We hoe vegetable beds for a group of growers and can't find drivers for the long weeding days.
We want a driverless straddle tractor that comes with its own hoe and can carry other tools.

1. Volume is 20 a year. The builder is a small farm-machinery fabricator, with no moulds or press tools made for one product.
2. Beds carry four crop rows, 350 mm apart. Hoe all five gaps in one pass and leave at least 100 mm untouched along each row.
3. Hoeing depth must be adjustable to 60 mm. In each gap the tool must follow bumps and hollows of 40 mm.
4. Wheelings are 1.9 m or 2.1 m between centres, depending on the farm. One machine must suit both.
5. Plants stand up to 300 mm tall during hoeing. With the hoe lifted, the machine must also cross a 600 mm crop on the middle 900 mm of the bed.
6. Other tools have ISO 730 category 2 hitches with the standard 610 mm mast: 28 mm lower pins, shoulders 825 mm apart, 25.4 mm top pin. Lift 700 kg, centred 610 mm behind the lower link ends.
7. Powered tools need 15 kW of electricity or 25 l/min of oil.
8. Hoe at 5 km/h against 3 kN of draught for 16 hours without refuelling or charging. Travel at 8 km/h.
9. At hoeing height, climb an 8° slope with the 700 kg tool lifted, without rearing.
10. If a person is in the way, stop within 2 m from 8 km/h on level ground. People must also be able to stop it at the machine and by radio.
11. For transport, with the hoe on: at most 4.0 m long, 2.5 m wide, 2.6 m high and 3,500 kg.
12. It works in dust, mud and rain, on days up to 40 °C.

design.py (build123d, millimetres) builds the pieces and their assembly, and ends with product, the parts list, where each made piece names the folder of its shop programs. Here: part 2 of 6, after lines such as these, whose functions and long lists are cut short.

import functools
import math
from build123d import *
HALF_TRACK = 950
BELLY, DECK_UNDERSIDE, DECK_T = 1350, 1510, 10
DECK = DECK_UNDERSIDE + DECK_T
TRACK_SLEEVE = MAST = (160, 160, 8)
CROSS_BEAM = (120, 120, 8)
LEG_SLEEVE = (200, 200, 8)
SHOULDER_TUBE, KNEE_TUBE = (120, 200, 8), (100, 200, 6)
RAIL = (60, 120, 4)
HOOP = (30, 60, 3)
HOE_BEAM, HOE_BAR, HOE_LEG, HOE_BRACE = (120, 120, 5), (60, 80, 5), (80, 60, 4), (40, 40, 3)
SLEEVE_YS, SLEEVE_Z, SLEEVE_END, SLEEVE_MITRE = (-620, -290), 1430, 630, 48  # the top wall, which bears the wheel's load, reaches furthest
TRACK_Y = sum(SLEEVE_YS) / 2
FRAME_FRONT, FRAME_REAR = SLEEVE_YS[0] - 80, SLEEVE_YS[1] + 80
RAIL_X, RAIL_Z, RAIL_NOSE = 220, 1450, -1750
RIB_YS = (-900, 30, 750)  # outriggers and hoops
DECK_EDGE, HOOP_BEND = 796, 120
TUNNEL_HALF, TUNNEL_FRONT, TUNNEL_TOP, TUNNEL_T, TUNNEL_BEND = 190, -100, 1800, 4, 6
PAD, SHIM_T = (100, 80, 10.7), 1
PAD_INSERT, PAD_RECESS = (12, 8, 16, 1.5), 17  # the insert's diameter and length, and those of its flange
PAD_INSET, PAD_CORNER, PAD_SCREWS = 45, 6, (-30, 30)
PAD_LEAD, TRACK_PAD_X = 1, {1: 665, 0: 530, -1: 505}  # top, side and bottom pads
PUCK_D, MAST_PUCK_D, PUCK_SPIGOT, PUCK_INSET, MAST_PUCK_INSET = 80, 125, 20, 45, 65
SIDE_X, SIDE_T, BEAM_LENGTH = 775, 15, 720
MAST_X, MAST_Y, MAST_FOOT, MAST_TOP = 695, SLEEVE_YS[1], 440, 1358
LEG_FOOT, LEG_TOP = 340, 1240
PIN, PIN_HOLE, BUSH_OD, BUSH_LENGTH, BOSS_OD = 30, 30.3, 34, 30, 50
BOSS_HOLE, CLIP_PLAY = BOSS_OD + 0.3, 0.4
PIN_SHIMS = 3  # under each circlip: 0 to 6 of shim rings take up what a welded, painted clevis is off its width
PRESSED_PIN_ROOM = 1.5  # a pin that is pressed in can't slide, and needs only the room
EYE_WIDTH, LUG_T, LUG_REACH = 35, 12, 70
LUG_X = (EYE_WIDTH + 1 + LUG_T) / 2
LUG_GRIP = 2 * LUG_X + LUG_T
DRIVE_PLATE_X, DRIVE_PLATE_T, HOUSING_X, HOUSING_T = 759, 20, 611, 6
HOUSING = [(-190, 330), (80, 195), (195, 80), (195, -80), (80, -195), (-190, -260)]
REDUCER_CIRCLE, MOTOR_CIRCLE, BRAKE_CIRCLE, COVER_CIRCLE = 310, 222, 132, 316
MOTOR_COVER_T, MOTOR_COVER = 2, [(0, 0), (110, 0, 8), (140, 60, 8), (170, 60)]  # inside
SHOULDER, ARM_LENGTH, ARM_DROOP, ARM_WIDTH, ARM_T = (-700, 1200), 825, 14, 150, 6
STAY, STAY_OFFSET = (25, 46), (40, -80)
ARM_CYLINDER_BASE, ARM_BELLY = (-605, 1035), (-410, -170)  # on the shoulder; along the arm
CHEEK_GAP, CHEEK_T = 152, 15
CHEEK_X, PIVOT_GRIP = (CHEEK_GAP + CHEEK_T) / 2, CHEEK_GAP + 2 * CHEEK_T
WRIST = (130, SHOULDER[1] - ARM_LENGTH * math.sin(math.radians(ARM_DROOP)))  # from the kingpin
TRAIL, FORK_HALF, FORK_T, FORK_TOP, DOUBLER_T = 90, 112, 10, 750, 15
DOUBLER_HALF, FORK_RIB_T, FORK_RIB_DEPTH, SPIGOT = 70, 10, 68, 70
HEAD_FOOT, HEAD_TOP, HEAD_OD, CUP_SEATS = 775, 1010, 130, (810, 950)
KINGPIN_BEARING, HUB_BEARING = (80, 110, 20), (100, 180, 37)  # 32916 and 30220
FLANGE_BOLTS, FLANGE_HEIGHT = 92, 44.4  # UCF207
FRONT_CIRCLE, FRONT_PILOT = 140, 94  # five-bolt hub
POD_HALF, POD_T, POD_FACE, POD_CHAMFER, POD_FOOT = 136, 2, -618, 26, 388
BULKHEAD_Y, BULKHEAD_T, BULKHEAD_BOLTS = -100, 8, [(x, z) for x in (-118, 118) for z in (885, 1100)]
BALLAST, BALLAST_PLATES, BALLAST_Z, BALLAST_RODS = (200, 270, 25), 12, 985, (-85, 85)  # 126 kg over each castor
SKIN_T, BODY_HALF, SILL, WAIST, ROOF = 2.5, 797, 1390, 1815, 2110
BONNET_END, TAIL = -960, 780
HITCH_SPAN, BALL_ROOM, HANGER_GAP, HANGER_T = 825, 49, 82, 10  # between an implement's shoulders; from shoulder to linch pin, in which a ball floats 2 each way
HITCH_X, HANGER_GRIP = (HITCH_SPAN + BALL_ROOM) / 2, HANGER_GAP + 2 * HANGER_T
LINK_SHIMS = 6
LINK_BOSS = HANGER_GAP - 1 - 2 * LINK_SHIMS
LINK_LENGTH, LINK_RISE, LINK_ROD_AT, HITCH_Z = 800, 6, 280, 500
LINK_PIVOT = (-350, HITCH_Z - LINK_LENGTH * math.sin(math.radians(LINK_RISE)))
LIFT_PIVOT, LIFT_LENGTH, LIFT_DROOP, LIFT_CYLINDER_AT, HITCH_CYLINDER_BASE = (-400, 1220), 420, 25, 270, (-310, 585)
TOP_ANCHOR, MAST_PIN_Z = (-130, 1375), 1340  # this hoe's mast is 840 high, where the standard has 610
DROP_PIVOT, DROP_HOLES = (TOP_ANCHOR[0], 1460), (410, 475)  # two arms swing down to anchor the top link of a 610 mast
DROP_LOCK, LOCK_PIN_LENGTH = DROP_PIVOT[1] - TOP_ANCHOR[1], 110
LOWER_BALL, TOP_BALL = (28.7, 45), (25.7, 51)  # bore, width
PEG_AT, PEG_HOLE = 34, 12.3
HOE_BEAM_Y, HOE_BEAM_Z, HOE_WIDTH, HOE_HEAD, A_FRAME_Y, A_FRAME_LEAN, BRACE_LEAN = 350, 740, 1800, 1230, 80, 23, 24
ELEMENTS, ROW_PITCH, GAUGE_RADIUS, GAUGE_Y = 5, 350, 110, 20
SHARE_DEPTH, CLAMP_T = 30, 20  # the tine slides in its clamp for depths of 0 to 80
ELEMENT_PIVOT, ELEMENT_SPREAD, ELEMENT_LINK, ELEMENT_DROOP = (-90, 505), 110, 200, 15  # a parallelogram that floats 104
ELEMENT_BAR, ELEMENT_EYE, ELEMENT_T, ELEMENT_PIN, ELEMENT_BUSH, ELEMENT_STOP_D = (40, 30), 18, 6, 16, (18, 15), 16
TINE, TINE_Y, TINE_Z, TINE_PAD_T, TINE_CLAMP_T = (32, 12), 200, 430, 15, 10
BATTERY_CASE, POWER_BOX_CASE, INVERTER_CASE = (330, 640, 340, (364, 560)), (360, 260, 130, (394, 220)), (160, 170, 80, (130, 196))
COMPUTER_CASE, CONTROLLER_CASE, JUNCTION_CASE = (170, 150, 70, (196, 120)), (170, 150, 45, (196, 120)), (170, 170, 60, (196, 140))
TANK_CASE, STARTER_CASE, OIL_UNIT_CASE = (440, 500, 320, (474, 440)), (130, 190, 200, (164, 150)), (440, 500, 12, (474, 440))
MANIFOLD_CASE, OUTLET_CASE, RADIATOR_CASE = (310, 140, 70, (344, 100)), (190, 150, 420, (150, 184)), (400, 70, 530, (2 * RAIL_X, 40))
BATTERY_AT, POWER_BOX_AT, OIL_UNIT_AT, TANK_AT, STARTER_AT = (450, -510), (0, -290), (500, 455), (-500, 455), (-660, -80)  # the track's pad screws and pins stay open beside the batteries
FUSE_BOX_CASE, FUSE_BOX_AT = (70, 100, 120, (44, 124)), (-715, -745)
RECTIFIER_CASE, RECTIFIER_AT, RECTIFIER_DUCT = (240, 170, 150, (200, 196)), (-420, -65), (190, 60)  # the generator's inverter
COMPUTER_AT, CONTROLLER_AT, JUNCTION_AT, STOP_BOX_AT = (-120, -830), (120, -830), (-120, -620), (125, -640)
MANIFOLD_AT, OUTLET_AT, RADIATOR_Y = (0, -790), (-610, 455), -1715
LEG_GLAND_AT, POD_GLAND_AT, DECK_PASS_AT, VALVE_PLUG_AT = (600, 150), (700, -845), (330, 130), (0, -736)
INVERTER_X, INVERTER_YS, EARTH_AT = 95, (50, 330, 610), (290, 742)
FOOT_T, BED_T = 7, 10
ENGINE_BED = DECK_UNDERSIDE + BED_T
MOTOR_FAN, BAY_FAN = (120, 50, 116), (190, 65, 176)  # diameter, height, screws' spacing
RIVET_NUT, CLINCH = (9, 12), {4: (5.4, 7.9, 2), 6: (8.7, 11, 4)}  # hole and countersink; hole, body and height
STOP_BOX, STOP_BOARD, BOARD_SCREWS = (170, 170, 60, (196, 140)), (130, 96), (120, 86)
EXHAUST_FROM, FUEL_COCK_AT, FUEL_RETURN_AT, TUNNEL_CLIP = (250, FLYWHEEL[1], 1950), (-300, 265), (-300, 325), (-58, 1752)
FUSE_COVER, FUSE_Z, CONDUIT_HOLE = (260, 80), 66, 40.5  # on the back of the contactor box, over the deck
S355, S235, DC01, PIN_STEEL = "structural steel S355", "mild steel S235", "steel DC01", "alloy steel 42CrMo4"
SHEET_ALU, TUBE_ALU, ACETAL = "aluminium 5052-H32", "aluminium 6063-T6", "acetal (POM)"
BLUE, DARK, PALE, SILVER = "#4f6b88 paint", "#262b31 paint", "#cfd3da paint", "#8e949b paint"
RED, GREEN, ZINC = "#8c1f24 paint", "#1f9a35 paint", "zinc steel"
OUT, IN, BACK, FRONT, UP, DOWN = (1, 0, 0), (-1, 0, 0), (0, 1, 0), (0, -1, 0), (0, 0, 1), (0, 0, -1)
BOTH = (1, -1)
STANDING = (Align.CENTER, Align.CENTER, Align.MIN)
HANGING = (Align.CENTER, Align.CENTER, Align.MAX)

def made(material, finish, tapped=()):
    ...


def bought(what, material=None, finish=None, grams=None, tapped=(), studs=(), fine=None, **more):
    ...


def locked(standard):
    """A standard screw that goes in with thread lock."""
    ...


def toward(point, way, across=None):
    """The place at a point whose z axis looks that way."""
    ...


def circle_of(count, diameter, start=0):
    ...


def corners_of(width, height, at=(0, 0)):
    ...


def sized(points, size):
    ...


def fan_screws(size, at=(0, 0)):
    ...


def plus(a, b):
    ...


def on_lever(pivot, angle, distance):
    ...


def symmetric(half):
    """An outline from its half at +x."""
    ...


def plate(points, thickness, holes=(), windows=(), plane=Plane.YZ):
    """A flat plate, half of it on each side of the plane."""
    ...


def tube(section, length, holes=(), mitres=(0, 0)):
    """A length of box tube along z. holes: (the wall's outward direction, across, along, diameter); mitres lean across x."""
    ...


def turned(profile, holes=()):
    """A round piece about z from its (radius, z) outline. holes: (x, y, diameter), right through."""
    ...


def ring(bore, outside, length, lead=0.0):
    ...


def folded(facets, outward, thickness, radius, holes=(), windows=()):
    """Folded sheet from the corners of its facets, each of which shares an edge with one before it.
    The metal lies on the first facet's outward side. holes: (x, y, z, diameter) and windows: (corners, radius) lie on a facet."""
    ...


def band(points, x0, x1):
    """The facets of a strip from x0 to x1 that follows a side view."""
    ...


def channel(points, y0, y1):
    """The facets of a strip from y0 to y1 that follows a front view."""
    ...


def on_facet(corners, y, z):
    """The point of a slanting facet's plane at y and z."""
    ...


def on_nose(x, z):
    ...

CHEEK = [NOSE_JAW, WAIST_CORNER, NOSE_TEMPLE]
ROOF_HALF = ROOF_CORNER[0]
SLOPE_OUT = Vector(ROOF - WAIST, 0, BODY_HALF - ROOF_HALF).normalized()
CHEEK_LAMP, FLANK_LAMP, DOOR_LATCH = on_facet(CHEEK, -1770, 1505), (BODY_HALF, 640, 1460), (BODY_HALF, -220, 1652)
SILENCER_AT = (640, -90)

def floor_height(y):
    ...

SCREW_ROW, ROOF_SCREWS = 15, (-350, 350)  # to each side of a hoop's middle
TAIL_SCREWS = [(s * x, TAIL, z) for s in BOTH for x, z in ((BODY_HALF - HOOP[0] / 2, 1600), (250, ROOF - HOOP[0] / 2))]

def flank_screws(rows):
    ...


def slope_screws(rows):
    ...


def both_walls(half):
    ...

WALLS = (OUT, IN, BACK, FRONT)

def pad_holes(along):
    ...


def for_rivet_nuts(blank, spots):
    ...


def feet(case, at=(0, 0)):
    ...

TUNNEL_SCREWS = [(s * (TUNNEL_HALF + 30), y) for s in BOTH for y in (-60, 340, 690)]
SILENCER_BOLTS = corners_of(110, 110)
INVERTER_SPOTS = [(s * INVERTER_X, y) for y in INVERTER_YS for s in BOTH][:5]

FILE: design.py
@made(S355, DARK, tapped=[6, 8])
def make_deck():
    front, mouth = RIB_YS[0] - 30, RAIL_X - RAIL[0] / 2
    heavy = [(BATTERY_CASE, (s * BATTERY_AT[0], BATTERY_AT[1])) for s in BOTH]
    heavy += [(POWER_BOX_CASE, POWER_BOX_AT), (OIL_UNIT_CASE, OIL_UNIT_AT), (TANK_CASE, TANK_AT), (STARTER_CASE, STARTER_AT), (MANIFOLD_CASE, MANIFOLD_AT), (OUTLET_CASE, OUTLET_AT)]
    light = [(COMPUTER_CASE, COMPUTER_AT), (CONTROLLER_CASE, CONTROLLER_AT), (JUNCTION_CASE, JUNCTION_AT), (STOP_BOX, STOP_BOX_AT), (RECTIFIER_CASE, RECTIFIER_AT), (FUSE_BOX_CASE, FUSE_BOX_AT)]
    holes = sized([p for unit in heavy for p in feet(*unit)] + [plus(SILENCER_AT, p) for p in SILENCER_BOLTS], 8)
    holes += sized([EARTH_AT, *(p for unit in light for p in feet(*unit))], 6) + sized(TUNNEL_SCREWS, 8) + [(*FUEL_COCK_AT, 56), (*FUEL_RETURN_AT, 30)]
    holes += [(s * x, TRACK_Y, 50) for s in BOTH for x in (CROSS_BEAM[0] / 2 + LUG_REACH, SIDE_X - LUG_REACH)]  # for the track cylinders' pins
    holes += [(s * x, y, d) for s in BOTH for (x, y), d in ((LEG_GLAND_AT, CONDUIT_HOLE), (POD_GLAND_AT, 16.5), (DECK_PASS_AT, 100))] + [(*VALVE_PLUG_AT, 34)]  # cables and hoses
    pad_screws = [sized(corners_of(30, 90, (s * TRACK_PAD_X[1], y)), 12) for s in BOTH for y in SLEEVE_YS]
    vents = [sized(corners_of(340, 30, (s * 470, -850)), 12) for s in BOTH]  # the tail fans' air leaves ahead of the batteries
    vents.append(sized(corners_of(*RECTIFIER_DUCT, RECTIFIER_AT), 12))  # and through the generator's inverter
    return plate(symmetric([(DECK_EDGE, front), (DECK_EDGE, TAIL), (mouth, TAIL), (mouth, TUNNEL_FRONT, 10)]), DECK_T, holes, pad_screws + vents, Plane.XY)


def hoop_line():
    """The hoop's centre line, half a tube inside flank, shoulder and roof: its corners at +x, above the deck."""
    inset, slope = HOOP[0] / 2, math.atan2(ROOF - WAIST, BODY_HALF - ROOF_HALF)
    return [(BODY_HALF - inset, 0), (BODY_HALF - inset, WAIST - DECK - inset * math.tan(math.pi / 4 - slope / 2)), (ROOF_HALF - inset * math.tan(slope / 2), ROOF - DECK - inset)]


@made(S235, DARK)
def make_hoop():
    corners, (width, height, wall) = symmetric(hoop_line()), HOOP
    rows = (-SCREW_ROW, SCREW_ROW)
    taps = [(p, OUT) for p in flank_screws(rows)] + [(p, tuple(SLOPE_OUT)) for p in slope_screws(rows)] + [((ROOF_SCREWS[1], y, ROOF), UP) for y in rows]
    taps += [((x, height / 2, z), BACK) for x, _, z in TAIL_SCREWS if x > 0]
    spots = [toward((s * x, y, z - DECK), (s * way[0], *way[1:])) for (x, y, z), way in taps for s in BOTH]
    with BuildPart() as hoop:
        with BuildLine(Plane.XZ):
            FilletPolyline(*corners, radius=HOOP_BEND)
        with BuildSketch():
            with Locations((corners[0][0], 0)):
                RectangleRounded(width, height, 2 * wall)
                RectangleRounded(width - 2 * wall, height - 2 * wall, wall, mode=Mode.SUBTRACT)
        sweep()
    return for_rivet_nuts(hoop.part, spots)


def lug(reach, *holes):
    """An eye for a pin along x, whose foot lies the reach below it."""
    return plate([(-48, -reach), (48, -reach), (34, 36, 33), (-34, 36, 33)], LUG_T, holes)


@made(S355, DARK)
def make_cylinder_lug():
    return lug(LUG_REACH, (0, 0, PIN_HOLE))


@made(S355, DARK)
def make_top_link_lug():
    """From the drop arms' pivot. Their lock pin goes behind it when they are up, and in the top link's hole when they are down."""
    foot = FRAME_REAR - DROP_PIVOT[0]
    shape = [(foot, -96), (-10, -DROP_LOCK - 50, 50), (DROP_LOCK + 40, -30, 35), (DROP_LOCK + 40, 40, 30), (foot, 40)]
    return plate(shape, LUG_T, [(0, 0, PIN_HOLE), (DROP_LOCK, 0, TOP_BALL[0]), (0, -DROP_LOCK, TOP_BALL[0])])


@made(S355, DARK)
def make_drop_arm():
    """Up, its edge lies on the deck and the crop passes under it; down, its square heel does."""
    half, tip = DECK_UNDERSIDE - DROP_PIVOT[1], DROP_HOLES[-1] + 34
    shape = [(-half, -half), (DROP_LOCK + 60, -half, 200), (tip, -32, 28), (tip, 32, 28), (DROP_LOCK + 60, half, 200), (-half, half, half)]
    return plate(shape, LUG_T, [(0, 0, PIN_HOLE), *((y, 0, TOP_BALL[0]) for y in (DROP_LOCK, *DROP_HOLES))])


@made(S355, DARK)
def make_drop_arm_pad():
    """Narrows the gap to the top link's ball."""
    near, far = DROP_HOLES
    return plate(sized(corners_of(far - near + 54, 54, ((near + far) / 2, 0)), 24), LUG_T, [(y, 0, TOP_BALL[0]) for y in DROP_HOLES])


@made(S235, DARK)
def make_lock_keeper():
    """The lock's cam swings down behind it."""
    return plate(symmetric([(30, 0), (22, DOOR_LATCH[2] - DECK - 22, 12)]), 5)


CLIP_BOSS = 10


@made(S235, DARK, tapped=[6])
def make_clip_boss():
    return ring(6, 20, CLIP_BOSS)


HANGER_FRONT = -450


@made(S355, DARK)
def make_hitch_hanger():
    foot = LINK_PIVOT[1] - 55
    shape = [(FRAME_FRONT + 20, BELLY), (FRAME_FRONT + 20, BELLY - 40, 20), (HANGER_FRONT, 1020, 200), (HANGER_FRONT, foot, 80), (-290, foot, 55),
             (-255, 540, 200), (-255, 1200, 200), (FRAME_REAR - 20, BELLY)]
    return plate([(p[0], p[1] - BELLY, *p[2:]) for p in shape], HANGER_T, [(y, z - BELLY, PIN) for y, z in (LINK_PIVOT, LIFT_PIVOT, HITCH_CYLINDER_BASE)])


@made(S355, DARK)
def make_hanger_web():
    return plate(corners_of(HANGER_GAP, 600), 8, plane=Plane.XZ)


@made(S355, DARK)
def make_hanger_spacer():
    return ring(PIN + 1, BOSS_OD, (HANGER_GAP - EYE_WIDTH - 1) / 2, 1)


@made(SHEET_ALU, DARK)
def make_tunnel():
    """Roof over the top link, and cooling plate of the inverters."""
    top = TUNNEL_TOP - DECK
    facets = channel([(-TUNNEL_HALF, top), (TUNNEL_HALF, top)], TUNNEL_FRONT, TAIL)
    for s in BOTH:
        facets += channel([(s * TUNNEL_HALF, top), (s * TUNNEL_HALF, 0), (s * (TUNNEL_HALF + 48), 0)], TUNNEL_FRONT, TAIL)
    holes = [(*p, 0, 10) for p in TUNNEL_SCREWS] + [(*p, top, CLINCH[6][0]) for spot in INVERTER_SPOTS for p in feet(INVERTER_CASE, spot)]
    return folded(facets, UP, TUNNEL_T, TUNNEL_BEND, [*holes, (-TUNNEL_HALF, TUNNEL_CLIP[0], TUNNEL_CLIP[1] - DECK, CLINCH[6][0])])


FUSE_HATCH_Z = 110
FUSE_HATCH_SCREWS = corners_of(330, 150, (0, FUSE_HATCH_Z))


@made(SHEET_ALU, DARK)
def make_tunnel_end():
    edge, opening = symmetric([(TUNNEL_HALF + 2, 0), (TUNNEL_HALF + 2, TUNNEL_TOP - DECK + 2, TUNNEL_BEND + 2)]), sized(corners_of(300, 180, (0, FUSE_HATCH_Z)), 15)
    return plate(edge, TUNNEL_T, sized(FUSE_HATCH_SCREWS, CLINCH[6][0]), [opening], Plane.XZ)


@made(SHEET_ALU, DARK)
def make_fuse_hatch():
    """The contactor box's fuses and plugs are reached through it, from under the tunnel."""
    return plate(sized(corners_of(356, 208, (0, FUSE_HATCH_Z)), 12), SKIN_T, sized(FUSE_HATCH_SCREWS, 7), plane=Plane.XZ)


# ---------------------------------------------------------------- Side frame and slides

SHOULDER_TOP, KNEE_LENGTH, KNEE_CAP_T, SIDE_VENT = 1380, 145, 6, 20
SADDLE_T = SLEEVE_Z - CROSS_BEAM[1] / 2 - MAST_TOP
SADDLE_HOLE = 20  # two hold it while its edges are broken; the cross beams cover them


@made(S355, DARK)
def make_cross_beam():
    return tube(CROSS_BEAM, BEAM_LENGTH, [(wall, 0, PUCK_INSET, PUCK_SPIGOT) for wall in WALLS])


@made(S355, DARK)
def make_mast():
    return tube(MAST, MAST_TOP - MAST_FOOT, [(wall, 0, MAST_PUCK_INSET, PUCK_SPIGOT) for wall in WALLS])


@made(S355, DARK)
def make_side_plate():
    return plate([(-345, 66, 10), (245, 66, 10), (245, -80, 10), (40, -80, 40), (-80, -190, 40), (-351, -190, 10), (-351, -40, 20)], SIDE_T, [(-245, -110, SIDE_VENT)])


@made(S355, DARK)
def make_saddle_plate():
    """It lies under both cross beams, and mast and knee hang from it."""
    return plate(symmetric([(MAST[0] / 2, SHOULDER[0] - KNEE_TUBE[1] / 2), (MAST[0] / 2, MAST_Y + MAST[1] / 2 + 8)]), SADDLE_T, [(0, y, SADDLE_HOLE) for y in SLEEVE_YS], plane=Plane.XY)


@made(S355, DARK)
def make_knee_tube():
    """It carries the shoulder tube on behind the side plate, so that a side load at the castor goes into the cross beam and doesn't bend that plate."""
    return tube(KNEE_TUBE, KNEE_LENGTH)


@made(S355, DARK)
def make_knee_cap():
    width, height, wall = KNEE_TUBE
    return plate(sized(corners_of(width - wall, height - wall), 1.5 * wall), KNEE_CAP_T, [(2 * wall - width / 2 + 4, 0, 10)], plane=Plane.XY.offset(-KNEE_CAP_T / 2))


@made(S355, BLUE)
def make_shoulder_tube():
    return tube(SHOULDER_TUBE, HALF_TRACK + CHEEK_GAP / 2 - SIDE_X - SIDE_T)


def shoulder_cheek(top):
    base = (ARM_CYLINDER_BASE[0] - SHOULDER[0], ARM_CYLINDER_BASE[1] - SHOULDER[1])
    shape = [(-108, top, 8), (108, top, 8), (base[0] + 46, base[1] - 44, 40), (base[0] - 30, base[1] - 44, 40), (-108, -10, 60)]
    return plate(shape, CHEEK_T, sized([(0, 0), STAY_OFFSET, base], PIN))


@made(S355, BLUE)
def make_outer_shoulder_cheek():
    return shoulder_cheek(SHOULDER_TOP + 8 - SHOULDER[1])


@made(S355, BLUE)
def make_inner_shoulder_cheek():
    return shoulder_cheek(SHOULDER_TOP - SHOULDER_TUBE[0] - SHOULDER[1])


@made(ACETAL, "black plastic")
def make_wear_pad():
    """It slides on z = 0."""
    d, length, _, flange = PAD_INSERT
    blank = plate(sized(corners_of(*PAD[:2]), PAD_CORNER), PAD[2], [(x, 0, d) for x in PAD_SCREWS], plane=Plane.XY.offset(PAD[2] / 2))
    with BuildPart() as pad:
        add(blank)
        chamfer(pad.faces().sort_by(Axis.Z)[0].outer_wire().edges(), PAD_LEAD)
        with Locations(*[(x, 0) for x in PAD_SCREWS]):
            Cylinder(PAD_RECESS / 2, PAD[2] - length + flange, align=STANDING, mode=Mode.SUBTRACT)
    return pad.part


@made("stainless steel 304", "stainless steel")
def make_pad_shim():
    return plate(sized(corners_of(*PAD[:2]), PAD_CORNER), SHIM_T, [(x, 0, 9) for x in PAD_SCREWS], plane=Plane.XY.offset(SHIM_T / 2))


@made("stainless steel 304", "stainless steel")
def make_puck_shim():
    return ring(PUCK_SPIGOT + 0.5, PUCK_D, SHIM_T)


@made("stainless steel 304", "stainless steel")
def make_mast_puck_shim():
    return ring(PUCK_SPIGOT + 0.5, MAST_PUCK_D, SHIM_T)


def puck(d):
    spigot = PUCK_SPIGOT / 2 + 0.04  # pressed into the tube's wall, and shut in by the sleeve
    return turned([(0, -9), (spigot - 1, -9), (spigot, -8), (spigot, 0), (d / 2, 0), (d / 2, PAD[2] - 2), (d / 2 - 2, PAD[2]), (0, PAD[2])])


@made(ACETAL, "black plastic")
def make_wear_puck():
    return puck(PUCK_D)


@made(ACETAL, "black plastic")
def make_mast_puck():
    """As wide as the mast's flat, so that it bears close to the sleeve's corners."""
    return puck(MAST_PUCK_D)


# ---------------------------------------------------------------- Leg, from the axle

HOUSING_MID = (HOUSING_X + HOUSING_T + DRIVE_PLATE_X) / 2
HOUSING_GLAND, HOUSING_FAN = (0, -70), (0, 58)  # on its top
HOUSING_SLOT = (110, 10, 20)  # in its sole: length, width, pitch
HOUSING_TOP, HOUSING_SOLE = (Plane(origin=(Vector(0, *a) + Vector(0, *b)) / 2, x_dir=OUT, z_dir=(0, a[1] - b[1], b[0] - a[0])) for a, b in (HOUSING[:2], HOUSING[-2:]))


@made(S355, DARK)
def make_leg_sleeve():
    return tube(LEG_SLEEVE, LEG_TOP - LEG_FOOT, pad_holes(LEG_TOP - LEG_FOOT - PAD_INSET))


DRIVE_PILOT, MOTOR_OPENING = 100, 280
LASHING_HOLE, LASHING_REACH, LASHING_T, LASHING_LAP = 36, 40, 15, 80


@made(S355, DARK)
def make_lashing_eye():
    """Lapped onto the foot of a leg, for a chain or a winch hook."""
    shape = both_walls([(LASHING_LAP, LASHING_REACH, 10), (-2 * LASHING_REACH, LASHING_REACH, LASHING_REACH - 2)])
    return plate(shape, LASHING_T, [(-LASHING_REACH, 0, LASHING_HOLE)])


def drive_plate(bore):
    """With the rear lashing eye."""
    y, z = HOUSING[3]
    ear = [(y, z + 2 * LASHING_REACH, 10), *sized([(y + 2 * LASHING_REACH, z + 2 * LASHING_REACH), (y + 2 * LASHING_REACH, z)], LASHING_REACH - 2)]
    return plate([*HOUSING[:3], *ear, *HOUSING[3:]], DRIVE_PLATE_T,
                 [(0, 0, bore), (y + LASHING_REACH, z + LASHING_REACH, LASHING_HOLE), *sized(circle_of(8, REDUCER_CIRCLE, 22.5), 16), *sized(circle_of(4, MOTOR_CIRCLE, 45), 10)])


@made(S355, DARK, tapped=[10, 16])
def make_drive_plate():
    return drive_plate(DRIVE_PILOT)


@made(S355, DARK, tapped=[6])
def make_housing_plate():
    return plate(HOUSING, HOUSING_T, [(0, 0, MOTOR_OPENING), *sized(circle_of(4, COVER_CIRCLE, 45), 6)])


@made(S235, DARK, tapped=[5])
def make_housing_wrap():
    """The fan on its top blows down over the motor and out through slots in its sole."""
    half = DRIVE_PLATE_X - HOUSING_MID
    holes = [(*HOUSING_TOP.from_local_coords((u, v)), d) for u, v, d in ((*HOUSING_GLAND, CONDUIT_HOLE), (*HOUSING_FAN, MOTOR_FAN[0] - 14), *sized(fan_screws(MOTOR_FAN, HOUSING_FAN), 5))]
    slots = [([HOUSING_SOLE.from_local_coords(p) for p in corners_of(*HOUSING_SLOT[:2], (0, HOUSING_SLOT[2] * k))], 4) for k in range(-4, 5)]
    return folded(band(HOUSING, -half, half), UP, 4, 6, holes, slots)


@made("aluminium 1050-H14", DARK)
def make_motor_cover():
    t, (_, (r1, _, bend), (r2, depth, _), (r3, _)) = MOTOR_COVER_T, MOTOR_COVER
    shift = t * math.tan(math.atan2(depth, r2 - r1) / 2)
    return turned([*MOTOR_COVER, (r3, depth - t), (r2 + shift, depth - t, bend - t), (r1 + shift, -t, bend + t), (0, -t)], sized(circle_of(4, COVER_CIRCLE, 45), 7))


# ---------------------------------------------------------------- Knuckle and castor, from the kingpin

KNUCKLE_FRONT, KINGPIN_TOP = BULKHEAD_Y + 20, CUP_SEATS[1] + KINGPIN_BEARING[2] - 1.75
CONE_SEAT, KINGPIN_SEAT, KINGPIN_FILLET, CUP_BORE, CUP_SHOULDER = CUP_SEATS[0] - KINGPIN_BEARING[2], 80.02, 1, 109.96, 100


@made(S355, DARK)
def make_knuckle_cheek():
    shape = [(KNUCKLE_FRONT, 830), (60, 830, 40), (214, 880, 40), (206, 980, 60), (160, 1048, 40), (KNUCKLE_FRONT, 1048)]
    return plate(shape, CHEEK_T, sized([WRIST, plus(WRIST, STAY_OFFSET)], PIN))


@made(S355, DARK)
def make_knuckle_web():
    return plate(symmetric([(CHEEK_GAP / 2, KNUCKLE_FRONT), (CHEEK_GAP / 2, 77)]), 10, [(0, 0, HEAD_OD + 0.4)], plane=Plane.XY)


@made(S355, DARK, tapped=[16])
def make_knuckle_front():
    holes = sized(BULKHEAD_BOLTS, 9) + [(0, BALLAST_Z + z, 16) for z in BALLAST_RODS]
    return plate(sized(corners_of(2 * POD_HALF - 6, BALLAST[1], (0, BALLAST_Z)), 8), KNUCKLE_FRONT - BULKHEAD_Y, holes, plane=Plane.XZ)


@made(S355, DARK)
def make_kingpin_housing():
    seat, r, low, high = CUP_BORE / 2, HEAD_OD / 2, *(z - HEAD_FOOT for z in CUP_SEATS)
    top = HEAD_TOP - HEAD_FOOT
    return turned([(seat + 1, 0), (r, 0), (r, top), (seat + 1, top), (seat, top - 1), (seat, high), (CUP_SHOULDER / 2, high), (CUP_SHOULDER / 2, low), (seat, low), (seat, 1)])


@made(S355, "bright steel", tapped=[16])
def make_kingpin():
    """A spigot and a flange for the fork's welds, a collar for the seal, and the two cones' m6 seat."""
    r, foot, shoulder, top = KINGPIN_SEAT / 2, -FORK_T - DOUBLER_T, CONE_SEAT - FORK_TOP, KINGPIN_TOP - FORK_TOP
    return turned([(0, foot), (SPIGOT / 2 - 1, foot), (SPIGOT / 2, foot + 1), (SPIGOT / 2, 0), (54, 0), (54, 12), (45, 21), (45, shoulder - 2), (44.5, shoulder),
                   (r, shoulder, KINGPIN_FILLET), (r, top - 1), (r - 1, top), (8, top), (8, top - 34), (0, top - 34)])


@made(S355, ZINC)
def make_kingpin_end_plate():
    return ring(17.5, 90, 10)


AXLE_SHOULDER, AXLE_END, AXLE_SEAT = FORK_HALF - FLANGE_HEIGHT - 2, FORK_HALF - 6, 34.97  # the bearings slide on, find the fork's width and are locked by set screws
SET_SCREWS = [Rot(0, 0, turn) * toward((AXLE_SEAT / 2 + 6, 0, FLANGE_HEIGHT - 5.2), OUT) for turn in (0, 120)]


@made(S355, ZINC)
def make_front_axle():
    seat = AXLE_SEAT / 2
    return turned(both_walls([(0, AXLE_END), (16.5, AXLE_END), (seat, AXLE_END - 1), (seat, AXLE_SHOULDER), (22, AXLE_SHOULDER)]))


@made(S355, ZINC, tapped=[14])
def make_front_hub():
    pilot = FRONT_PILOT / 2 - 0.1
    return turned([(22.1, -16), (85, -16), (85, 0), (pilot, 0), (pilot, 7), (pilot - 1, 8), (22.1, 8)], sized(circle_of(5, FRONT_CIRCLE, 90), 14))


# ---------------------------------------------------------------- Pins

GROOVES = {30: (28.6, 1.6), 25: (23.9, 1.3), 16: (15.2, 1.1)}  # DIN 471: diameter, width


def pin(grip, d=PIN, seat=0):
    """A headed pin with room for shims and a groove for a circlip; the head bears on z = 0. seat: the length under it that is 0.05 tight in its hole."""
    reach = grip + (PRESSED_PIN_ROOM if seat else PIN_SHIMS)
    r, root, groove, wide, tip = d / 2 - 0.02, GROOVES[d][0] / 2, -reach - CLIP_PLAY, GROOVES[d][1], -reach - 5
    neck = [(d / 2 + 0.025, 0), (d / 2 + 0.025, 0.5 - seat), (r, -seat)] if seat else [(r, 0)]
    return turned([(0, 4), (d / 2 + 3, 4), (d / 2 + 4, 3), (d / 2 + 4, 0), *neck, (r, groove), (root, groove), (root, groove - wide), (r, groove - wide), (r, tip + 1), (r - 1, tip), (0, tip)])


@made(PIN_STEEL, ZINC)
def make_arm_pin():
    return pin(PIVOT_GRIP)


@made(PIN_STEEL, ZINC)
def make_hanger_pin():
    return pin(HANGER_GRIP)


@made(PIN_STEEL, ZINC)
def make_cylinder_pin():
    return pin(LUG_GRIP)


# ---------------------------------------------------------------- Hitch

LINK_END, LINK_HALF, LINK_WEB_T = LINK_LENGTH - 85, 42, 8


@made(S355, DARK)
def make_lower_link():
    """One of a link's two sides."""
    shape = [(-LINK_HALF, LINK_HALF, 38), (LINK_ROD_AT, 50, 200), (LINK_END, 24), (LINK_END, -LINK_HALF, 10), (-LINK_HALF, -LINK_HALF, 38)]
    return plate(shape, LUG_T, [(0, 0, BOSS_HOLE), (LINK_ROD_AT, 0, PIN_HOLE)])


@made(S355, DARK)
def make_link_web():
    return plate(symmetric([(LUG_X - LUG_T / 2, 10), (LUG_X - LUG_T / 2, LINK_END - 15)]), LINK_WEB_T, plane=Plane.XY)


@made(S355, RED)
def make_lift_arm_plate():
    shape = [(-42, 42, 38), (LIFT_CYLINDER_AT, 64, 200), (LIFT_LENGTH + 32, 28, 24), (LIFT_LENGTH + 32, -28, 24), (LIFT_CYLINDER_AT, -28, 200), (-42, -42, 38)]
    return plate(shape, LUG_T, [(0, 0, BOSS_HOLE), (LIFT_CYLINDER_AT, 0, PIN_HOLE), (LIFT_LENGTH, 0, PIN_HOLE)])


@made(S355, DARK)
def make_hitch_boss():
    return ring(BUSH_OD, BOSS_OD, HANGER_GAP - 1, 1)


@made(S355, DARK)
def make_link_boss():
    return ring(BUSH_OD, BOSS_OD, LINK_BOSS, 1)


# ---------------------------------------------------------------- Hoe

HOE_CLEVIS = [HITCH_X + s * (BALL_ROOM + LUG_T) / 2 for s in (-1, 1)]
HOE_BAR_HALF, HOE_BAR_TOP, HOE_BEAM_TOP = HOE_CLEVIS[0] - LUG_T / 2, HITCH_Z + HOE_BAR[0] / 2, HOE_BEAM_Z + HOE_BEAM[0] / 2
GAUGE_STRAP, GAUGE_BEND = (8, 70), 20
CLAMP_BOLTS, TINE_BOLTS, SHARE_Y, SHARE_Z = [(0, s * 70) for s in BOTH], [(s * 25, 0) for s in BOTH], 150, 2
GAUGE_Z = SHARE_Z + SHARE_DEPTH + GAUGE_RADIUS
ELEMENT_TOP, GAUGE_FORK_TOP, GAUGE_FORK_HALF = HOE_BEAM_Z - HOE_BEAM[0] / 2 - CLAMP_T, GAUGE_Z + GAUGE_RADIUS + 15, 46
ELEMENT_X, ELEMENT_GRIP = (ELEMENT_BAR[0] + 1 + ELEMENT_T) / 2, ELEMENT_BAR[0] + 1 + 2 * ELEMENT_T
HEAD_PINS = [plus(ELEMENT_PIVOT, (0, s * ELEMENT_SPREAD / 2)) for s in BOTH]
BODY_PINS = [on_lever(p, -ELEMENT_DROOP, ELEMENT_LINK) for p in HEAD_PINS]
# A peg between the links meets the upper one at the foot of the travel, and the lower one at its top
ELEMENT_STOP = plus(ELEMENT_PIVOT, ((ELEMENT_SPREAD * math.cos(math.radians(ELEMENT_DROOP)) - ELEMENT_BAR[1] - ELEMENT_STOP_D) / 2 / math.sin(math.radians(ELEMENT_DROOP)), 0))


@made(S355, DARK)
def make_hoe_cross_bar():
    return tube(HOE_BAR, 2 * HOE_BAR_HALF, [(IN, 0, HOE_BAR_HALF, 8)])


@made(S355, RED)
def make_hoe_draw_plate():
    rise = HOE_BEAM_Z - HITCH_Z
    shape = [(-48, -48, 30), (150, -48, 40), (HOE_BEAM_Y - 60, rise - 88, 60), (HOE_BEAM_Y + 88, rise - 88, 30), (HOE_BEAM_Y + 88, rise + 88, 30), (HOE_BEAM_Y - 110, rise + 88, 60), (-48, 56, 30)]
    return plate(shape, LUG_T, [(0, 0, LOWER_BALL[0]), (0, PEG_AT, PEG_HOLE)], [sized(corners_of(HOE_BEAM[0] + 0.6, HOE_BEAM[1] + 0.6, (HOE_BEAM_Y + 0.3, rise + 0.3)), 10)])


@made(S355, RED)
def make_hoe_frame_leg():
    return tube(HOE_LEG, (HOE_HEAD - HOE_BAR_TOP) / math.cos(math.radians(A_FRAME_LEAN)), [(IN, 0, 60, 8)], (A_FRAME_LEAN, A_FRAME_LEAN))


@made(S355, RED)
def make_hoe_brace():
    return tube(HOE_BRACE, (HOE_HEAD - HOE_BEAM_TOP) / math.cos(math.radians(BRACE_LEAN)), [(IN, 0, 60, 8)], (BRACE_LEAN, BRACE_LEAN))


@made(S355, RED)
def make_hoe_head_plate():
    return plate(sized(corners_of(230, 165, (0, 27)), 12), LUG_T, plane=Plane.XY)


@made(S355, DARK)
def make_hoe_mast_lug():
    return lug(MAST_PIN_Z - HOE_HEAD - LUG_T, (0, 0, TOP_BALL[0]), (0, -PEG_AT, PEG_HOLE))


@made(S355, GREEN)
def make_hoe_beam():
    return tube(HOE_BEAM, HOE_WIDTH)


@made(S355, GREEN)
def make_element_clamp():
    return plate(sized(corners_of(90, 190), 10), CLAMP_T, sized(CLAMP_BOLTS, 17.5), plane=Plane.XY.offset(CLAMP_T / 2))


@made(S355, GREEN, tapped=[16])
def make_element_seat():
    return plate(sized(corners_of(90, 190), 10), CLAMP_T, sized(CLAMP_BOLTS, 16), plane=Plane.XY.offset(CLAMP_T / 2))

@made(S355, GREEN)
def make_element_head():
    """One of two cheeks under the seat; from the beam's middle."""
    (y, z), (stop_y, stop_z) = HEAD_PINS[1], ELEMENT_STOP
    shape = [(-92, ELEMENT_TOP), (y - 28, HEAD_PINS[0][1] + 20, 40), (y - 28, z - 42, 26), (stop_y + 20, stop_z - 10, 18), (stop_y + 20, ELEMENT_TOP)]
    return plate(shape, ELEMENT_T, [*sized(HEAD_PINS, ELEMENT_PIN), (*ELEMENT_STOP, ELEMENT_STOP_D + 0.3)])


@made(S355, GREEN)
def make_element_stop():
    return turned(both_walls([(0, ELEMENT_GRIP / 2 + 4), (ELEMENT_STOP_D / 2, ELEMENT_GRIP / 2 + 4)]))


@made(S355, GREEN)
def make_element_link():
    """A length of flat bar along z, bored for its bushes."""
    with BuildPart() as link:
        with Locations((0, 0, ELEMENT_LINK / 2)):
            Box(*ELEMENT_BAR, ELEMENT_LINK + 2 * ELEMENT_EYE)
        with Locations(*[toward((0, 0, z), OUT) for z in (0, ELEMENT_LINK)]):
            Cylinder(ELEMENT_BUSH[0] / 2, ELEMENT_BAR[0], mode=Mode.SUBTRACT)
    return link.part


@made(PIN_STEEL, ZINC)
def make_element_pin():
    return pin(ELEMENT_GRIP, ELEMENT_PIN, ELEMENT_T)


@made(S355, GREEN)
def make_element_body():
    """One of two cheeks: a stem down to the gauge wheel, and an arm back to the tine."""
    foot, (y, top), (_, low) = GAUGE_FORK_TOP + GAUGE_STRAP[0], *BODY_PINS
    shape = [(y - 28, top + 28, 24), (y + 28, top + 28, 24), (y + 40, TINE_Z + 45, 30), (TINE_Y, TINE_Z + 35), (TINE_Y, TINE_Z - 35), (y + 25, TINE_Z - 45, 30),
             (GAUGE_Y + 32, foot), (GAUGE_Y - 32, foot), (y - 28, low - 25, 30)]
    return plate(shape, ELEMENT_T, sized(BODY_PINS, ELEMENT_PIN))


@made(S355, GREEN, tapped=[12])
def make_tine_pad():
    return plate(sized(corners_of(84, 80), 8), TINE_PAD_T, sized(TINE_BOLTS, 12), plane=Plane.XY.offset(TINE_PAD_T / 2))


@made(S355, GREEN)
def make_tine_clamp():
    return plate(sized(corners_of(84, 60), 8), TINE_CLAMP_T, sized(TINE_BOLTS, 13.5), plane=Plane.XY.offset(TINE_CLAMP_T / 2))


GAUGE_FORK_PATH = [(x, 0, z) for x, z in symmetric([(GAUGE_FORK_HALF + GAUGE_STRAP[0] / 2, z) for z in (-26, GAUGE_FORK_TOP - GAUGE_Z + GAUGE_STRAP[0] / 2)])]


@made(S235, GREEN)
def make_gauge_fork():
    with BuildPart() as fork:
        with BuildLine():
            FilletPolyline(*GAUGE_FORK_PATH, radius=GAUGE_BEND)
        with BuildSketch(Plane(origin=GAUGE_FORK_PATH[0])):
            Rectangle(*GAUGE_STRAP)
        sweep()
        Cylinder(8.25, 3 * GAUGE_FORK_HALF, rotation=(0, 90, 0), mode=Mode.SUBTRACT)
    return fork.part


SHARE, SHARE_T, SHARE_BEVEL, SHARE_PITCH = [(110, 140), (90, 160), (16, 115), (16, 130)], 4, 20, 5  # half of the blade, from its point
SHARE_PLACE = Pos(0, SHARE_Y, SHARE_Z) * Rot(SHARE_PITCH, 0, 0)
SHARE_STEM, SHARE_SCREWS = Plane(Pos(0, SHARE[-1][1], 0) * Rot(40, 0, 0)), [(0, 32), (0, 58)]  # its underside, with y up the stem
TINE_FOOT = Plane(SHARE_PLACE * SHARE_STEM.location)


def share_blank():
    blade = [(0, 0, 0), *sized(symmetric(SHARE), 0)]
    stem = symmetric([(*SHARE[-1], 0), SHARE_STEM.from_local_coords((SHARE[-1][0], 74))])
    return folded([blade, stem], UP, SHARE_T, 4 * SHARE_T, [(*SHARE_STEM.from_local_coords(p), 9) for p in SHARE_SCREWS])


@made("wear steel 450 HB", DARK)
def make_duckfoot_share():
    blank, run = share_blank(), SHARE_T / math.tan(math.radians(SHARE_BEVEL))
    with BuildPart() as share:
        add(blank)
        for s in BOTH:  # the two cutting edges
            edge = Vector(s * SHARE[0][0], SHARE[0][1])
            with BuildSketch(Plane((0, 0, 0), x_dir=UP, z_dir=edge)):
                Polygon((0, 0), (SHARE_T, -s * run), (SHARE_T, 0), align=None)
            extrude(amount=edge.length + 30, both=True, mode=Mode.SUBTRACT)
    return share.part


@bought("hoe spring tine 32 x 12 with straight shank, hardened and tempered", "spring steel", "black paint", 1950)
def make_spring_tine():
    toe, heel = (TINE_FOOT.from_local_coords((0, along, -TINE[1] / 2)) for along in (16, 170))
    shank = TINE_Y + TINE_PAD_T + TINE[1] / 2
    with BuildPart() as tine:
        with BuildLine():
            FilletPolyline((0, shank, TINE_Z + 90), (0, shank, 315), (0, heel.Y, 240), heel, toe, radius=60)
        with BuildSketch(Plane(origin=(0, shank, TINE_Z + 90))):
            Rectangle(*TINE)
        sweep()
        with Locations(TINE_FOOT), Locations(*SHARE_SCREWS):
            Cylinder(4.5, 3 * TINE[1], mode=Mode.SUBTRACT)
    return tine.part


# ---------------------------------------------------------------- Cooling air, exhaust and stop box

DUCT_Y = RADIATOR_Y - RADIATOR_CASE[1] / 2 - 2
DUCT_SCREWS = [(s * 150, DUCT_Y, ENGINE_BED + z) for s in BOTH for z in (28, 502)]
CORE, CORE_Z, SCREEN, SCREEN_Y = (350, 410), 265, (370, 4, 430), -29  # the radiator's face, and the chaff screen in its slot


@made(SHEET_ALU, DARK)
def make_intake_duct():
    """A baffle from cheek to cheek: the nose ahead of it takes in outside air for the radiator. Notches pass the lamps' plugs and wires."""
    def at_cheek(y, z, gap=5):
        return (on_facet(CHEEK, y, z)[0] - gap, y, z)

    foot, top, lamp = floor_height(DUCT_Y) + 4, ENGINE_BED + RADIATOR_CASE[2], CHEEK_LAMP[2]
    edge = [(x, DUCT_Y, foot + z) for x, z in ((22, 12), (22, 0), (215, 0), (215, 40), (300, 40))]
    edge += [at_cheek(DUCT_Y, *p) for p in ((foot + 62,), (lamp - 20,), (lamp - 20, 70), (lamp + 20, 70), (lamp + 20,), (top,))]
    core = [(x, DUCT_Y, ENGINE_BED + z) for x, z in corners_of(*CORE, (0, CORE_Z))]
    return folded([symmetric(edge), symmetric([edge[-1], at_cheek(on_nose(0, top)[1] + 16, top)])], FRONT, SKIN_T, 3, sized(DUCT_SCREWS, 7), [(core, 10)])


EXHAUST_D, EXHAUST_WALL, EXHAUST_BEND, SILENCER_D = 40, 2, 160, 110
EXHAUST_RUN = SILENCER_AT[1] - EXHAUST_FROM[1]
EXHAUST_PATH = [(0, 0, 0), (0, EXHAUST_RUN, 0), (SILENCER_AT[0] - EXHAUST_FROM[0] - 70, EXHAUST_RUN, 0)]


def bent_tube(path, outside, bore):
    with BuildPart() as pipe:
        with BuildLine():
            FilletPolyline(*path, radius=EXHAUST_BEND)
        with BuildSketch(Plane(path[0], z_dir=BACK)):
            Circle(outside / 2)
            Circle(bore / 2, mode=Mode.SUBTRACT)
        sweep()
    return pipe.part


@made("stainless steel 304", "stainless steel")
def make_exhaust_pipe():
    return bent_tube(EXHAUST_PATH, EXHAUST_D, EXHAUST_D - 2 * EXHAUST_WALL)


STOP_GLANDS, GLAND_Z, STOP_BOX_WALL, BOARD_AT, BOARD_Z, LID_SCREWS = (-51, -17, 17, 51), 26, 4, (0, -27), 12, corners_of(154, 154)
STOP_TERMINALS = {"J1": ("+24V", "GND"), "J2": ("CTRL", "STOP_A", "GND", "STOP_B", "CHARGE", "STORE", "RESET"),
                  "J3": ("RESET", "MIRROR", "BRAKES", "GND", "SAFE", "GND"), "J4": ("SAFE", "GND")}


@bought("die-cast enclosure 170 x 170 x 60, IP66, with flanges, board bosses and four M16 holes", "aluminium", SILVER, 1050, tapped=[3, 4])
def make_stop_box():
    width, length, high, (across, _) = STOP_BOX
    foot = plate(sized(corners_of(across + 18, length), 10), FOOT_T, sized(feet(STOP_BOX), 6.6), plane=Plane.XY.offset(FOOT_T / 2))
    with BuildPart() as box:
        add(foot)
        with BuildSketch():
            RectangleRounded(width, length, 10)
            Rectangle(width - 2 * STOP_BOX_WALL, length - 2 * STOP_BOX_WALL, mode=Mode.SUBTRACT)
            with Locations(*LID_SCREWS):
                Circle(6.5)
        extrude(amount=high)
        with Locations(*sized(LID_SCREWS, high)):
            Hole(2, 10)
        with Locations(*sized(corners_of(*BOARD_SCREWS, BOARD_AT), BOARD_Z)):
            Cylinder(3.5, BOARD_Z - 1, align=HANGING)
            Cylinder(1.5, 8, align=HANGING, mode=Mode.SUBTRACT)
        with Locations(*[toward((x, length / 2, GLAND_Z), BACK) for x in STOP_GLANDS]):
            Cylinder(8.25, 3 * STOP_BOX_WALL, mode=Mode.SUBTRACT)
    return box.part


@bought("enclosure lid 170 x 170 with foamed-in gasket, IP66", "aluminium", SILVER, 240)
def make_stop_box_lid():
    return plate(sized(corners_of(*STOP_BOX[:2]), 10), 3, sized(LID_SCREWS, 4.5), plane=Plane.XY.offset(1.5))


@made("FR4", "green plastic")
def make_stop_board():
    return plate(corners_of(*STOP_BOARD), 1.6, sized(corners_of(*BOARD_SCREWS), 3.2), plane=Plane.XY.offset(0.8))


# ---------------------------------------------------------------- Standard parts

ACROSS_FLATS, HEAD_HEIGHT = {8: 13, 10: 16, 12: 18, 14: 21, 16: 24, 22: 27, 40: 46}, {8: 5.3, 10: 6.4, 12: 7.5, 14: 8.8, 16: 10}


def bolt(d, length):
    with BuildPart() as part:
        with BuildSketch():
            RegularPolygon(ACROSS_FLATS[d] / 2, 6, major_radius=False)
        extrude(amount=HEAD_HEIGHT[d])
        Cylinder(d / 2, length, align=HANGING)
    return part.part


def socket_screw(d, length, head, high, crown):
    blank = turned([(0, -length), (d / 2, -length), (d / 2, 0), (head / 2, 0), (head / 2, high / 4), (crown / 2, high), (0, high)])
    with BuildPart() as part:
        add(blank)
        with BuildSketch(Plane.XY.offset(high)):
            RegularPolygon(d / 3, 6, major_radius=False)
        extrude(amount=-high / 2, mode=Mode.SUBTRACT)
    return part.part


def nut(d, high):
    with BuildPart() as part:
        with BuildSketch():
            RegularPolygon(ACROSS_FLATS[d] / 2, 6, major_radius=False)
            Circle(d / 2, mode=Mode.SUBTRACT)
        extrude(amount=high)
    return part.part


@locked("ISO4017 M8x16")
def make_frame_bolt():
    return bolt(8, 16)


@locked("ISO4017 M8x30")
def make_pod_bolt():
    return bolt(8, 30)


@locked("ISO4017 M10x25")
def make_machine_bolt():
    return bolt(10, 25)


@locked("ISO4017 M12x25")
def make_fork_bolt():
    return bolt(12, 25)


@bought("ISO4017 M12x35")
def make_tine_bolt():
    return bolt(12, 35)


@locked("ISO4017 M14x20")
def make_front_wheel_bolt():
    return bolt(14, 20)


@locked("ISO4017 M16x35")
def make_reducer_bolt():
    return bolt(16, 35)


@bought("ISO4017 M16x130")
def make_gauge_axle_bolt():
    return bolt(16, 130)


@locked("ISO4017 M16x160")
def make_clamp_bolt():
    return bolt(16, 160)


@bought("ISO7380 M3x6")
def make_board_screw():
    return socket_screw(3, 6, 5.7, 1.65, 3)


@locked("ISO7380 M4x8")
def make_hatch_screw():
    return socket_screw(4, 8, 7.6, 2.2, 4)


@locked("ISO7380 M5x10")
def make_sensor_screw():
    return socket_screw(5, 10, 9.5, 2.75, 5)


@locked("ISO7380 M6x10")
def make_cover_screw():
    return socket_screw(6, 10, 10.5, 3.3, 6)


@bought("ISO7380 M6x10")
def make_earth_screw():
    return socket_screw(6, 10, 10.5, 3.3, 6)


@locked("ISO7380 M6x16")
def make_panel_screw():
    return socket_screw(6, 16, 10.5, 3.3, 6)


@locked("ISO7380 M8x16")
def make_pad_screw():
    return socket_screw(8, 16, 14, 4.4, 8)


@bought("ISO7380 M8x30")
def make_share_screw():
    return socket_screw(8, 30, 14, 4.4, 8)


@locked("ISO4762 M6x70")
def make_brake_screw():
    return socket_screw(6, 70, 10, 6, 9.4)


@locked("ISO4026 M6x6")
def make_set_screw():
    with BuildPart() as screw:
        Cylinder(3, 6, align=HANGING)
        with BuildSketch():
            RegularPolygon(1.5, 6, major_radius=False)
        extrude(amount=-2.3, mode=Mode.SUBTRACT)
    return screw.part


@bought("ISO7040 M8")
def make_share_nut():
    body, collar = nut(8, 6.8), ring(8, 11.5, 9.2)
    with BuildPart() as part:
        add([body, collar])
    return part.part


@bought("ISO4032 M16")
def make_wheel_nut():
    return nut(16, 14.8)


@bought("ISO4035 M16")
def make_thin_nut():
    return nut(16, 8)


@bought("ISO7040 M16")
def make_lock_nut():
    body, collar = nut(16, 14.8), ring(16, 21, 19.6)
    with BuildPart() as part:
        add([body, collar])
    return part.part


@bought("blind rivet nut M6, countersunk head, knurled, sheet 1.5-4, steel", "zinc steel", ZINC, 4, tapped=[6])
def make_rivet_nut():
    """As set; the collar that folds out behind the wall is left off."""
    r, head = (d / 2 for d in RIVET_NUT)
    return turned([(3.6, 0), (head, 0), (r, r - head), (r, -13.5), (3, -13.5), (3, -7), (3.6, -7)])


def clinch_nut(d):
    shank, body, high = CLINCH[d]
    return turned([(d / 2, -0.9), (shank / 2, -0.9), (shank / 2, 0), (body / 2, 0), (body / 2, high), (d / 2, high)])


@bought("CLINCH M4")
def make_hatch_nut():
    return clinch_nut(4)


@bought("CLINCH M6")
def make_tunnel_nut():
    return clinch_nut(6)


@bought("flanged press-in insert M8 for plastics, knurled", "steel", ZINC, 5, tapped=[8])
def make_pad_insert():
    d, length, flange, thick = PAD_INSERT
    return turned([(4, 0), (d / 2, 0), (d / 2, thick - length), (flange / 2, thick - length), (flange / 2, -length), (4, -length)])


@bought("laminated steel shim 76 x 17.5 x 2, peeled until the bearings have their preload", "steel", "bright steel", 59)
def make_kingpin_shim():
    return ring(17.5, 76, CUP_SEATS[1] + KINGPIN_BEARING[2] - KINGPIN_TOP)


@bought("panel nut M22 x 1.5", "PA6", "grey plastic", 4, tapped=[22])
def make_panel_nut():
    return nut(22, 6)


@bought("gland lock nut M40 x 1.5", "brass", "nickel", 26, tapped=[40])
def make_gland_nut():
    return nut(40, 5)


@bought("gland lock nut M16 x 1.5", "PA6", "black plastic", 2, tapped=[16], fine=1.5)
def make_box_gland_nut():
    return nut(16, 5)


@bought("hexagon screw plug DIN 910 M20 x 1.5", "steel", ZINC, 62, studs=[20])
def make_axle_plug():
    with BuildPart() as plug:
        with BuildSketch():
            RegularPolygon(9.5, 6, major_radius=False)
        extrude(amount=12)
        Cylinder(12.5, 4, align=STANDING)
        Cylinder(10, 14, align=HANGING)
    return plug.part


@bought("threaded rod DIN 976 M16 x 345, 8.8", "steel", ZINC, 460, studs=[16])
def make_ballast_rod():
    return turned([(0, 0), (8, 0), (8, 345), (0, 345)])


@bought("shaft circlip DIN 471 30 x 1.5, groove 28.6 x 1.6", "spring steel", "blackened steel", 3.2)
def make_circlip():
    with BuildPart() as clip:
        with BuildSketch():
            Circle(18)
            Circle(14.3, mode=Mode.SUBTRACT)
            Rectangle(4.2, 20, align=(Align.CENTER, Align.MAX), mode=Mode.SUBTRACT)
        extrude(amount=1.5)
    return clip.part


@bought("pack of shim rings DIN 988 30 x 42, 3 thick in steps of 0.5", "steel", ZINC, 16)
def make_pin_shims():
    return ring(PIN + 0.1, 42, PIN_SHIMS)


@bought("pack of shim rings DIN 988 30 x 42, 6 thick in steps of 0.5", "steel", ZINC, 32)
def make_link_shims():
    return ring(PIN + 0.1, 42, LINK_SHIMS)


SMALL_CLIP_T = 1  # ring thickness
SMALL_CLIP_LUG = 3.7  # height of the lugs, across the ring
SMALL_CLIP_B = 2.2  # ring's width opposite the gap
SMALL_CLIP_HOLE = 1.7  # plier holes
SMALL_CLIP_WIDE = 3.4  # width of a lug, along the ring
SMALL_CLIP_GROOVE = 15.2  # groove diameter
SMALL_CLIP_GAP = 3.3  # gap between the lugs, fitted


@bought("shaft circlip DIN 471 16 x 1, groove 15.2 x 1.1", "spring steel", "blackened steel", 0.8)
def make_element_circlip():
    inner = SMALL_CLIP_GROOVE / 2  # it sits on the groove's floor
    across = SMALL_CLIP_GAP / 2 + SMALL_CLIP_WIDE / 2  # from the middle to a plier hole
    with BuildPart() as ring:
        with BuildSketch() as flat:
            with Locations((0, 0.2 * SMALL_CLIP_B)):
                Circle(inner + 0.8 * SMALL_CLIP_B)  # off centre: the ring thins towards its lugs
            with Locations((-across, -0.6 * inner), (across, -0.6 * inner)):
                Rectangle(SMALL_CLIP_WIDE, inner + SMALL_CLIP_LUG, align=(Align.CENTER, Align.MAX))
            Circle(inner + SMALL_CLIP_LUG, mode=Mode.INTERSECT)
            Circle(inner, mode=Mode.SUBTRACT)
            Rectangle(SMALL_CLIP_GAP, inner + 2 * SMALL_CLIP_LUG, align=(Align.CENTER, Align.MAX), mode=Mode.SUBTRACT)
            fillet(flat.vertices(), 0.15 * SMALL_CLIP_B)
            down = math.sqrt((inner + SMALL_CLIP_LUG - SMALL_CLIP_HOLE) ** 2 - across**2)
            with Locations((-across, -down), (across, -down)):
                Circle(SMALL_CLIP_HOLE / 2, mode=Mode.SUBTRACT)  # for the pliers
        extrude(amount=SMALL_CLIP_T)
    return ring.part


@bought("wrapped composite bush 16 x 18 x 15", "mild steel strip with sintered bronze and PTFE lining", "tin-plated steel", 6)
def make_element_bush():
    return ring(ELEMENT_PIN, *ELEMENT_BUSH, 0.3)


@bought("wrapped composite bush 30 x 34 x 30", "mild steel strip with sintered bronze and PTFE lining", "tin-plated steel", 45)
def make_pivot_bush():
    return ring(PIN, BUSH_OD, BUSH_LENGTH, 0.5)


def raceway(size, z):
    return (size[0] + 3 * size[1]) / 8 - 3.4 + z * math.tan(math.radians(15))


def bearing_cup(size):
    """A taper roller bearing's outer ring, its back on z = 0."""
    wide = 0.8 * size[2]
    return turned([(raceway(size, 0), 0), (size[1] / 2 - 1.5, 0), (size[1] / 2, 1.5), (size[1] / 2, wide), (raceway(size, wide), wide)])


def bearing_cone(size):
    """The inner ring with its rollers as one."""
    r, wide = size[0] / 2, size[2]
    return turned([(r, 2), (raceway(size, 2) - 0.03, 2), (raceway(size, wide - 3) - 0.03, wide - 3), (r + 10, wide - 3), (r + 10, wide), (r + 2, wide), (r, wide - 2)])


KINGPIN_ROLLERS = "taper roller bearing 32916, 80 x 110 x 20"
SWIVEL_BORE, SWIVEL_OD, SWIVEL_T = KINGPIN_BEARING
SWIVEL_B = 20  # width of the inner ring
SWIVEL_CW = 16  # width of the outer ring
SWIVEL_RI = 1.3  # inner ring: corner radius at the back
SWIVEL_RO = 1  # outer ring: corner radius at the back
SWIVEL_ROLLER = 7.2  # roller diameter, middle
SWIVEL_ANGLE = 13.2  # outer raceway from the axis
SWIVEL_LEAN = 12.28  # roller axis from the shaft's axis
SWIVEL_S = (SWIVEL_BORE + SWIVEL_OD) / 4 / math.sin(math.radians(SWIVEL_LEAN))  # from where the cones meet to the roller's middle
SWIVEL_APEX = SWIVEL_T - 0.53 * SWIVEL_B - SWIVEL_S * math.cos(math.radians(SWIVEL_LEAN))  # height where they meet


@bought(KINGPIN_ROLLERS, "bearing steel 100Cr6", "ground steel", 175)
def make_swivel_outer_ring():
    slope = math.tan(math.radians(SWIVEL_ANGLE))
    with BuildPart() as ring:
        Cylinder(SWIVEL_OD / 2, SWIVEL_CW, align=(Align.CENTER, Align.CENTER, Align.MIN))
        fillet(ring.edges().filter_by(GeomType.CIRCLE).sort_by(Axis.Z)[0], SWIVEL_RO)
        Cone(0.04 - SWIVEL_APEX * slope, 0.04 + (SWIVEL_CW - SWIVEL_APEX) * slope, SWIVEL_CW, align=(Align.CENTER, Align.CENTER, Align.MIN), mode=Mode.SUBTRACT)
    return ring.part


@bought(KINGPIN_ROLLERS, "bearing steel 100Cr6", "ground steel", 385)
def make_swivel_inner_ring():
    """The inner ring with its rollers and cage as one."""
    slope = math.tan(math.radians(SWIVEL_ANGLE))
    low, high = SWIVEL_T - 0.87 * SWIVEL_B, SWIVEL_T - 0.21 * SWIVEL_B  # the rollers lie between two ribs
    r_low, r_high, r = (low - SWIVEL_APEX) * slope, (high - SWIVEL_APEX) * slope, SWIVEL_BORE / 2
    return turned([(r, SWIVEL_T - SWIVEL_B), (r_low - 0.9 * SWIVEL_ROLLER, SWIVEL_T - SWIVEL_B), (r_low, low), (r_high, high),
                   (r_high - 0.6 * SWIVEL_ROLLER, SWIVEL_T), (r + SWIVEL_RI, SWIVEL_T), (r, SWIVEL_T - SWIVEL_RI)])


@bought("rotary shaft seal 90 x 110 x 12, type A, nbr", "rubber", "black rubber", 85)
def make_kingpin_seal():
    return turned([(47, 0), (55, 0), (55, 12), (53, 12), (53, 3), (48, 3), (48, 10), (45, 10), (45, 7)])


@bought("bore sealing cap 110 x 12, nbr", "rubber", "black rubber", 110)
def make_kingpin_cap():
    return turned([(0, 0), (55, 0), (55, -12), (52, -12), (52, -3), (0, -3)])


FLANGE_UNIT = "four-bolt flange ball bearing 207 with tapped M12 holes, shaft 35, set-screw locking"


@bought(FLANGE_UNIT, "cast iron", DARK, 1280, tapped=[12])
def make_axle_bearing_housing():
    flange = plate(sized(corners_of(117, 117), 12), 16, [(0, 0, 60), *sized(corners_of(FLANGE_BOLTS, FLANGE_BOLTS), 12)], plane=Plane.XY.offset(8))
    hub = turned([(26, 0), (45, 0), (45, 16), (41, 34), (26, 34), (26, 29), (23.05, 29), (23.05, 23), (28, 23), (28, 15), (23.05, 15), (23.05, 9), (26, 9)])
    with BuildPart() as housing:
        add([flange, hub])
    return housing.part


@bought(FLANGE_UNIT, "bearing steel 100Cr6", "bright steel", 220, threads=[{"male": False, "d": 6, "pitch": 1, "from": list((p * Pos(0, 0, -0.5)).position), "to": list((p * Pos(0, 0, -6)).position)} for p in SET_SCREWS])
def make_axle_bearing_ring():
    blank = turned([(17.5, 1.5), (23, 1.5), (23, 15.05), (27.95, 15.05), (27.95, 22.95), (23, 22.95), (23, FLANGE_HEIGHT), (18.5, FLANGE_HEIGHT), (17.5, FLANGE_HEIGHT - 1)])
    with BuildPart() as part:
        add(blank)
        with Locations(*SET_SCREWS):
            Cylinder(3, 8, align=HANGING, mode=Mode.SUBTRACT)
    return part.part


def gland(thread, bore):
    """A cable gland, shut on its cable; the thread points to -z."""
    r = thread / 2
    return turned([(bore / 2, -18), (r, -18), (r, 0), (r + 4, 0), (r + 4, 5), (r + 1, 5), (r + 1, 8), (r + 3.5, 8), (r + 3.5, 18), (r, 24), (bore / 2, 24)])


CONDUIT = 26  # bore of the legs' corrugated conduit


@bought("conduit gland M40 x 1.5 for corrugated conduit NW 26, IP68, with a six-hole insert that seals and grips each cable", "brass", "nickel", 160, studs=[40])
def make_conduit_gland():
    """The conduit locks in its socket. The insert's holes are drawn as one."""
    return turned([(11.5, -18), (20, -18), (20, 0), (25, 0), (25, 8), (22, 8), (22, 12), (24, 12), (24, 38), (22, 42), (17.5, 42), (17.5, 20), (11.5, 20)])


@bought("cable gland M16 x 1.5, long thread, clamps 5 to 10", "PA6", "black plastic", 9, studs=[16], fine=1.5)
def make_box_gland():
    return gland(16, 7)
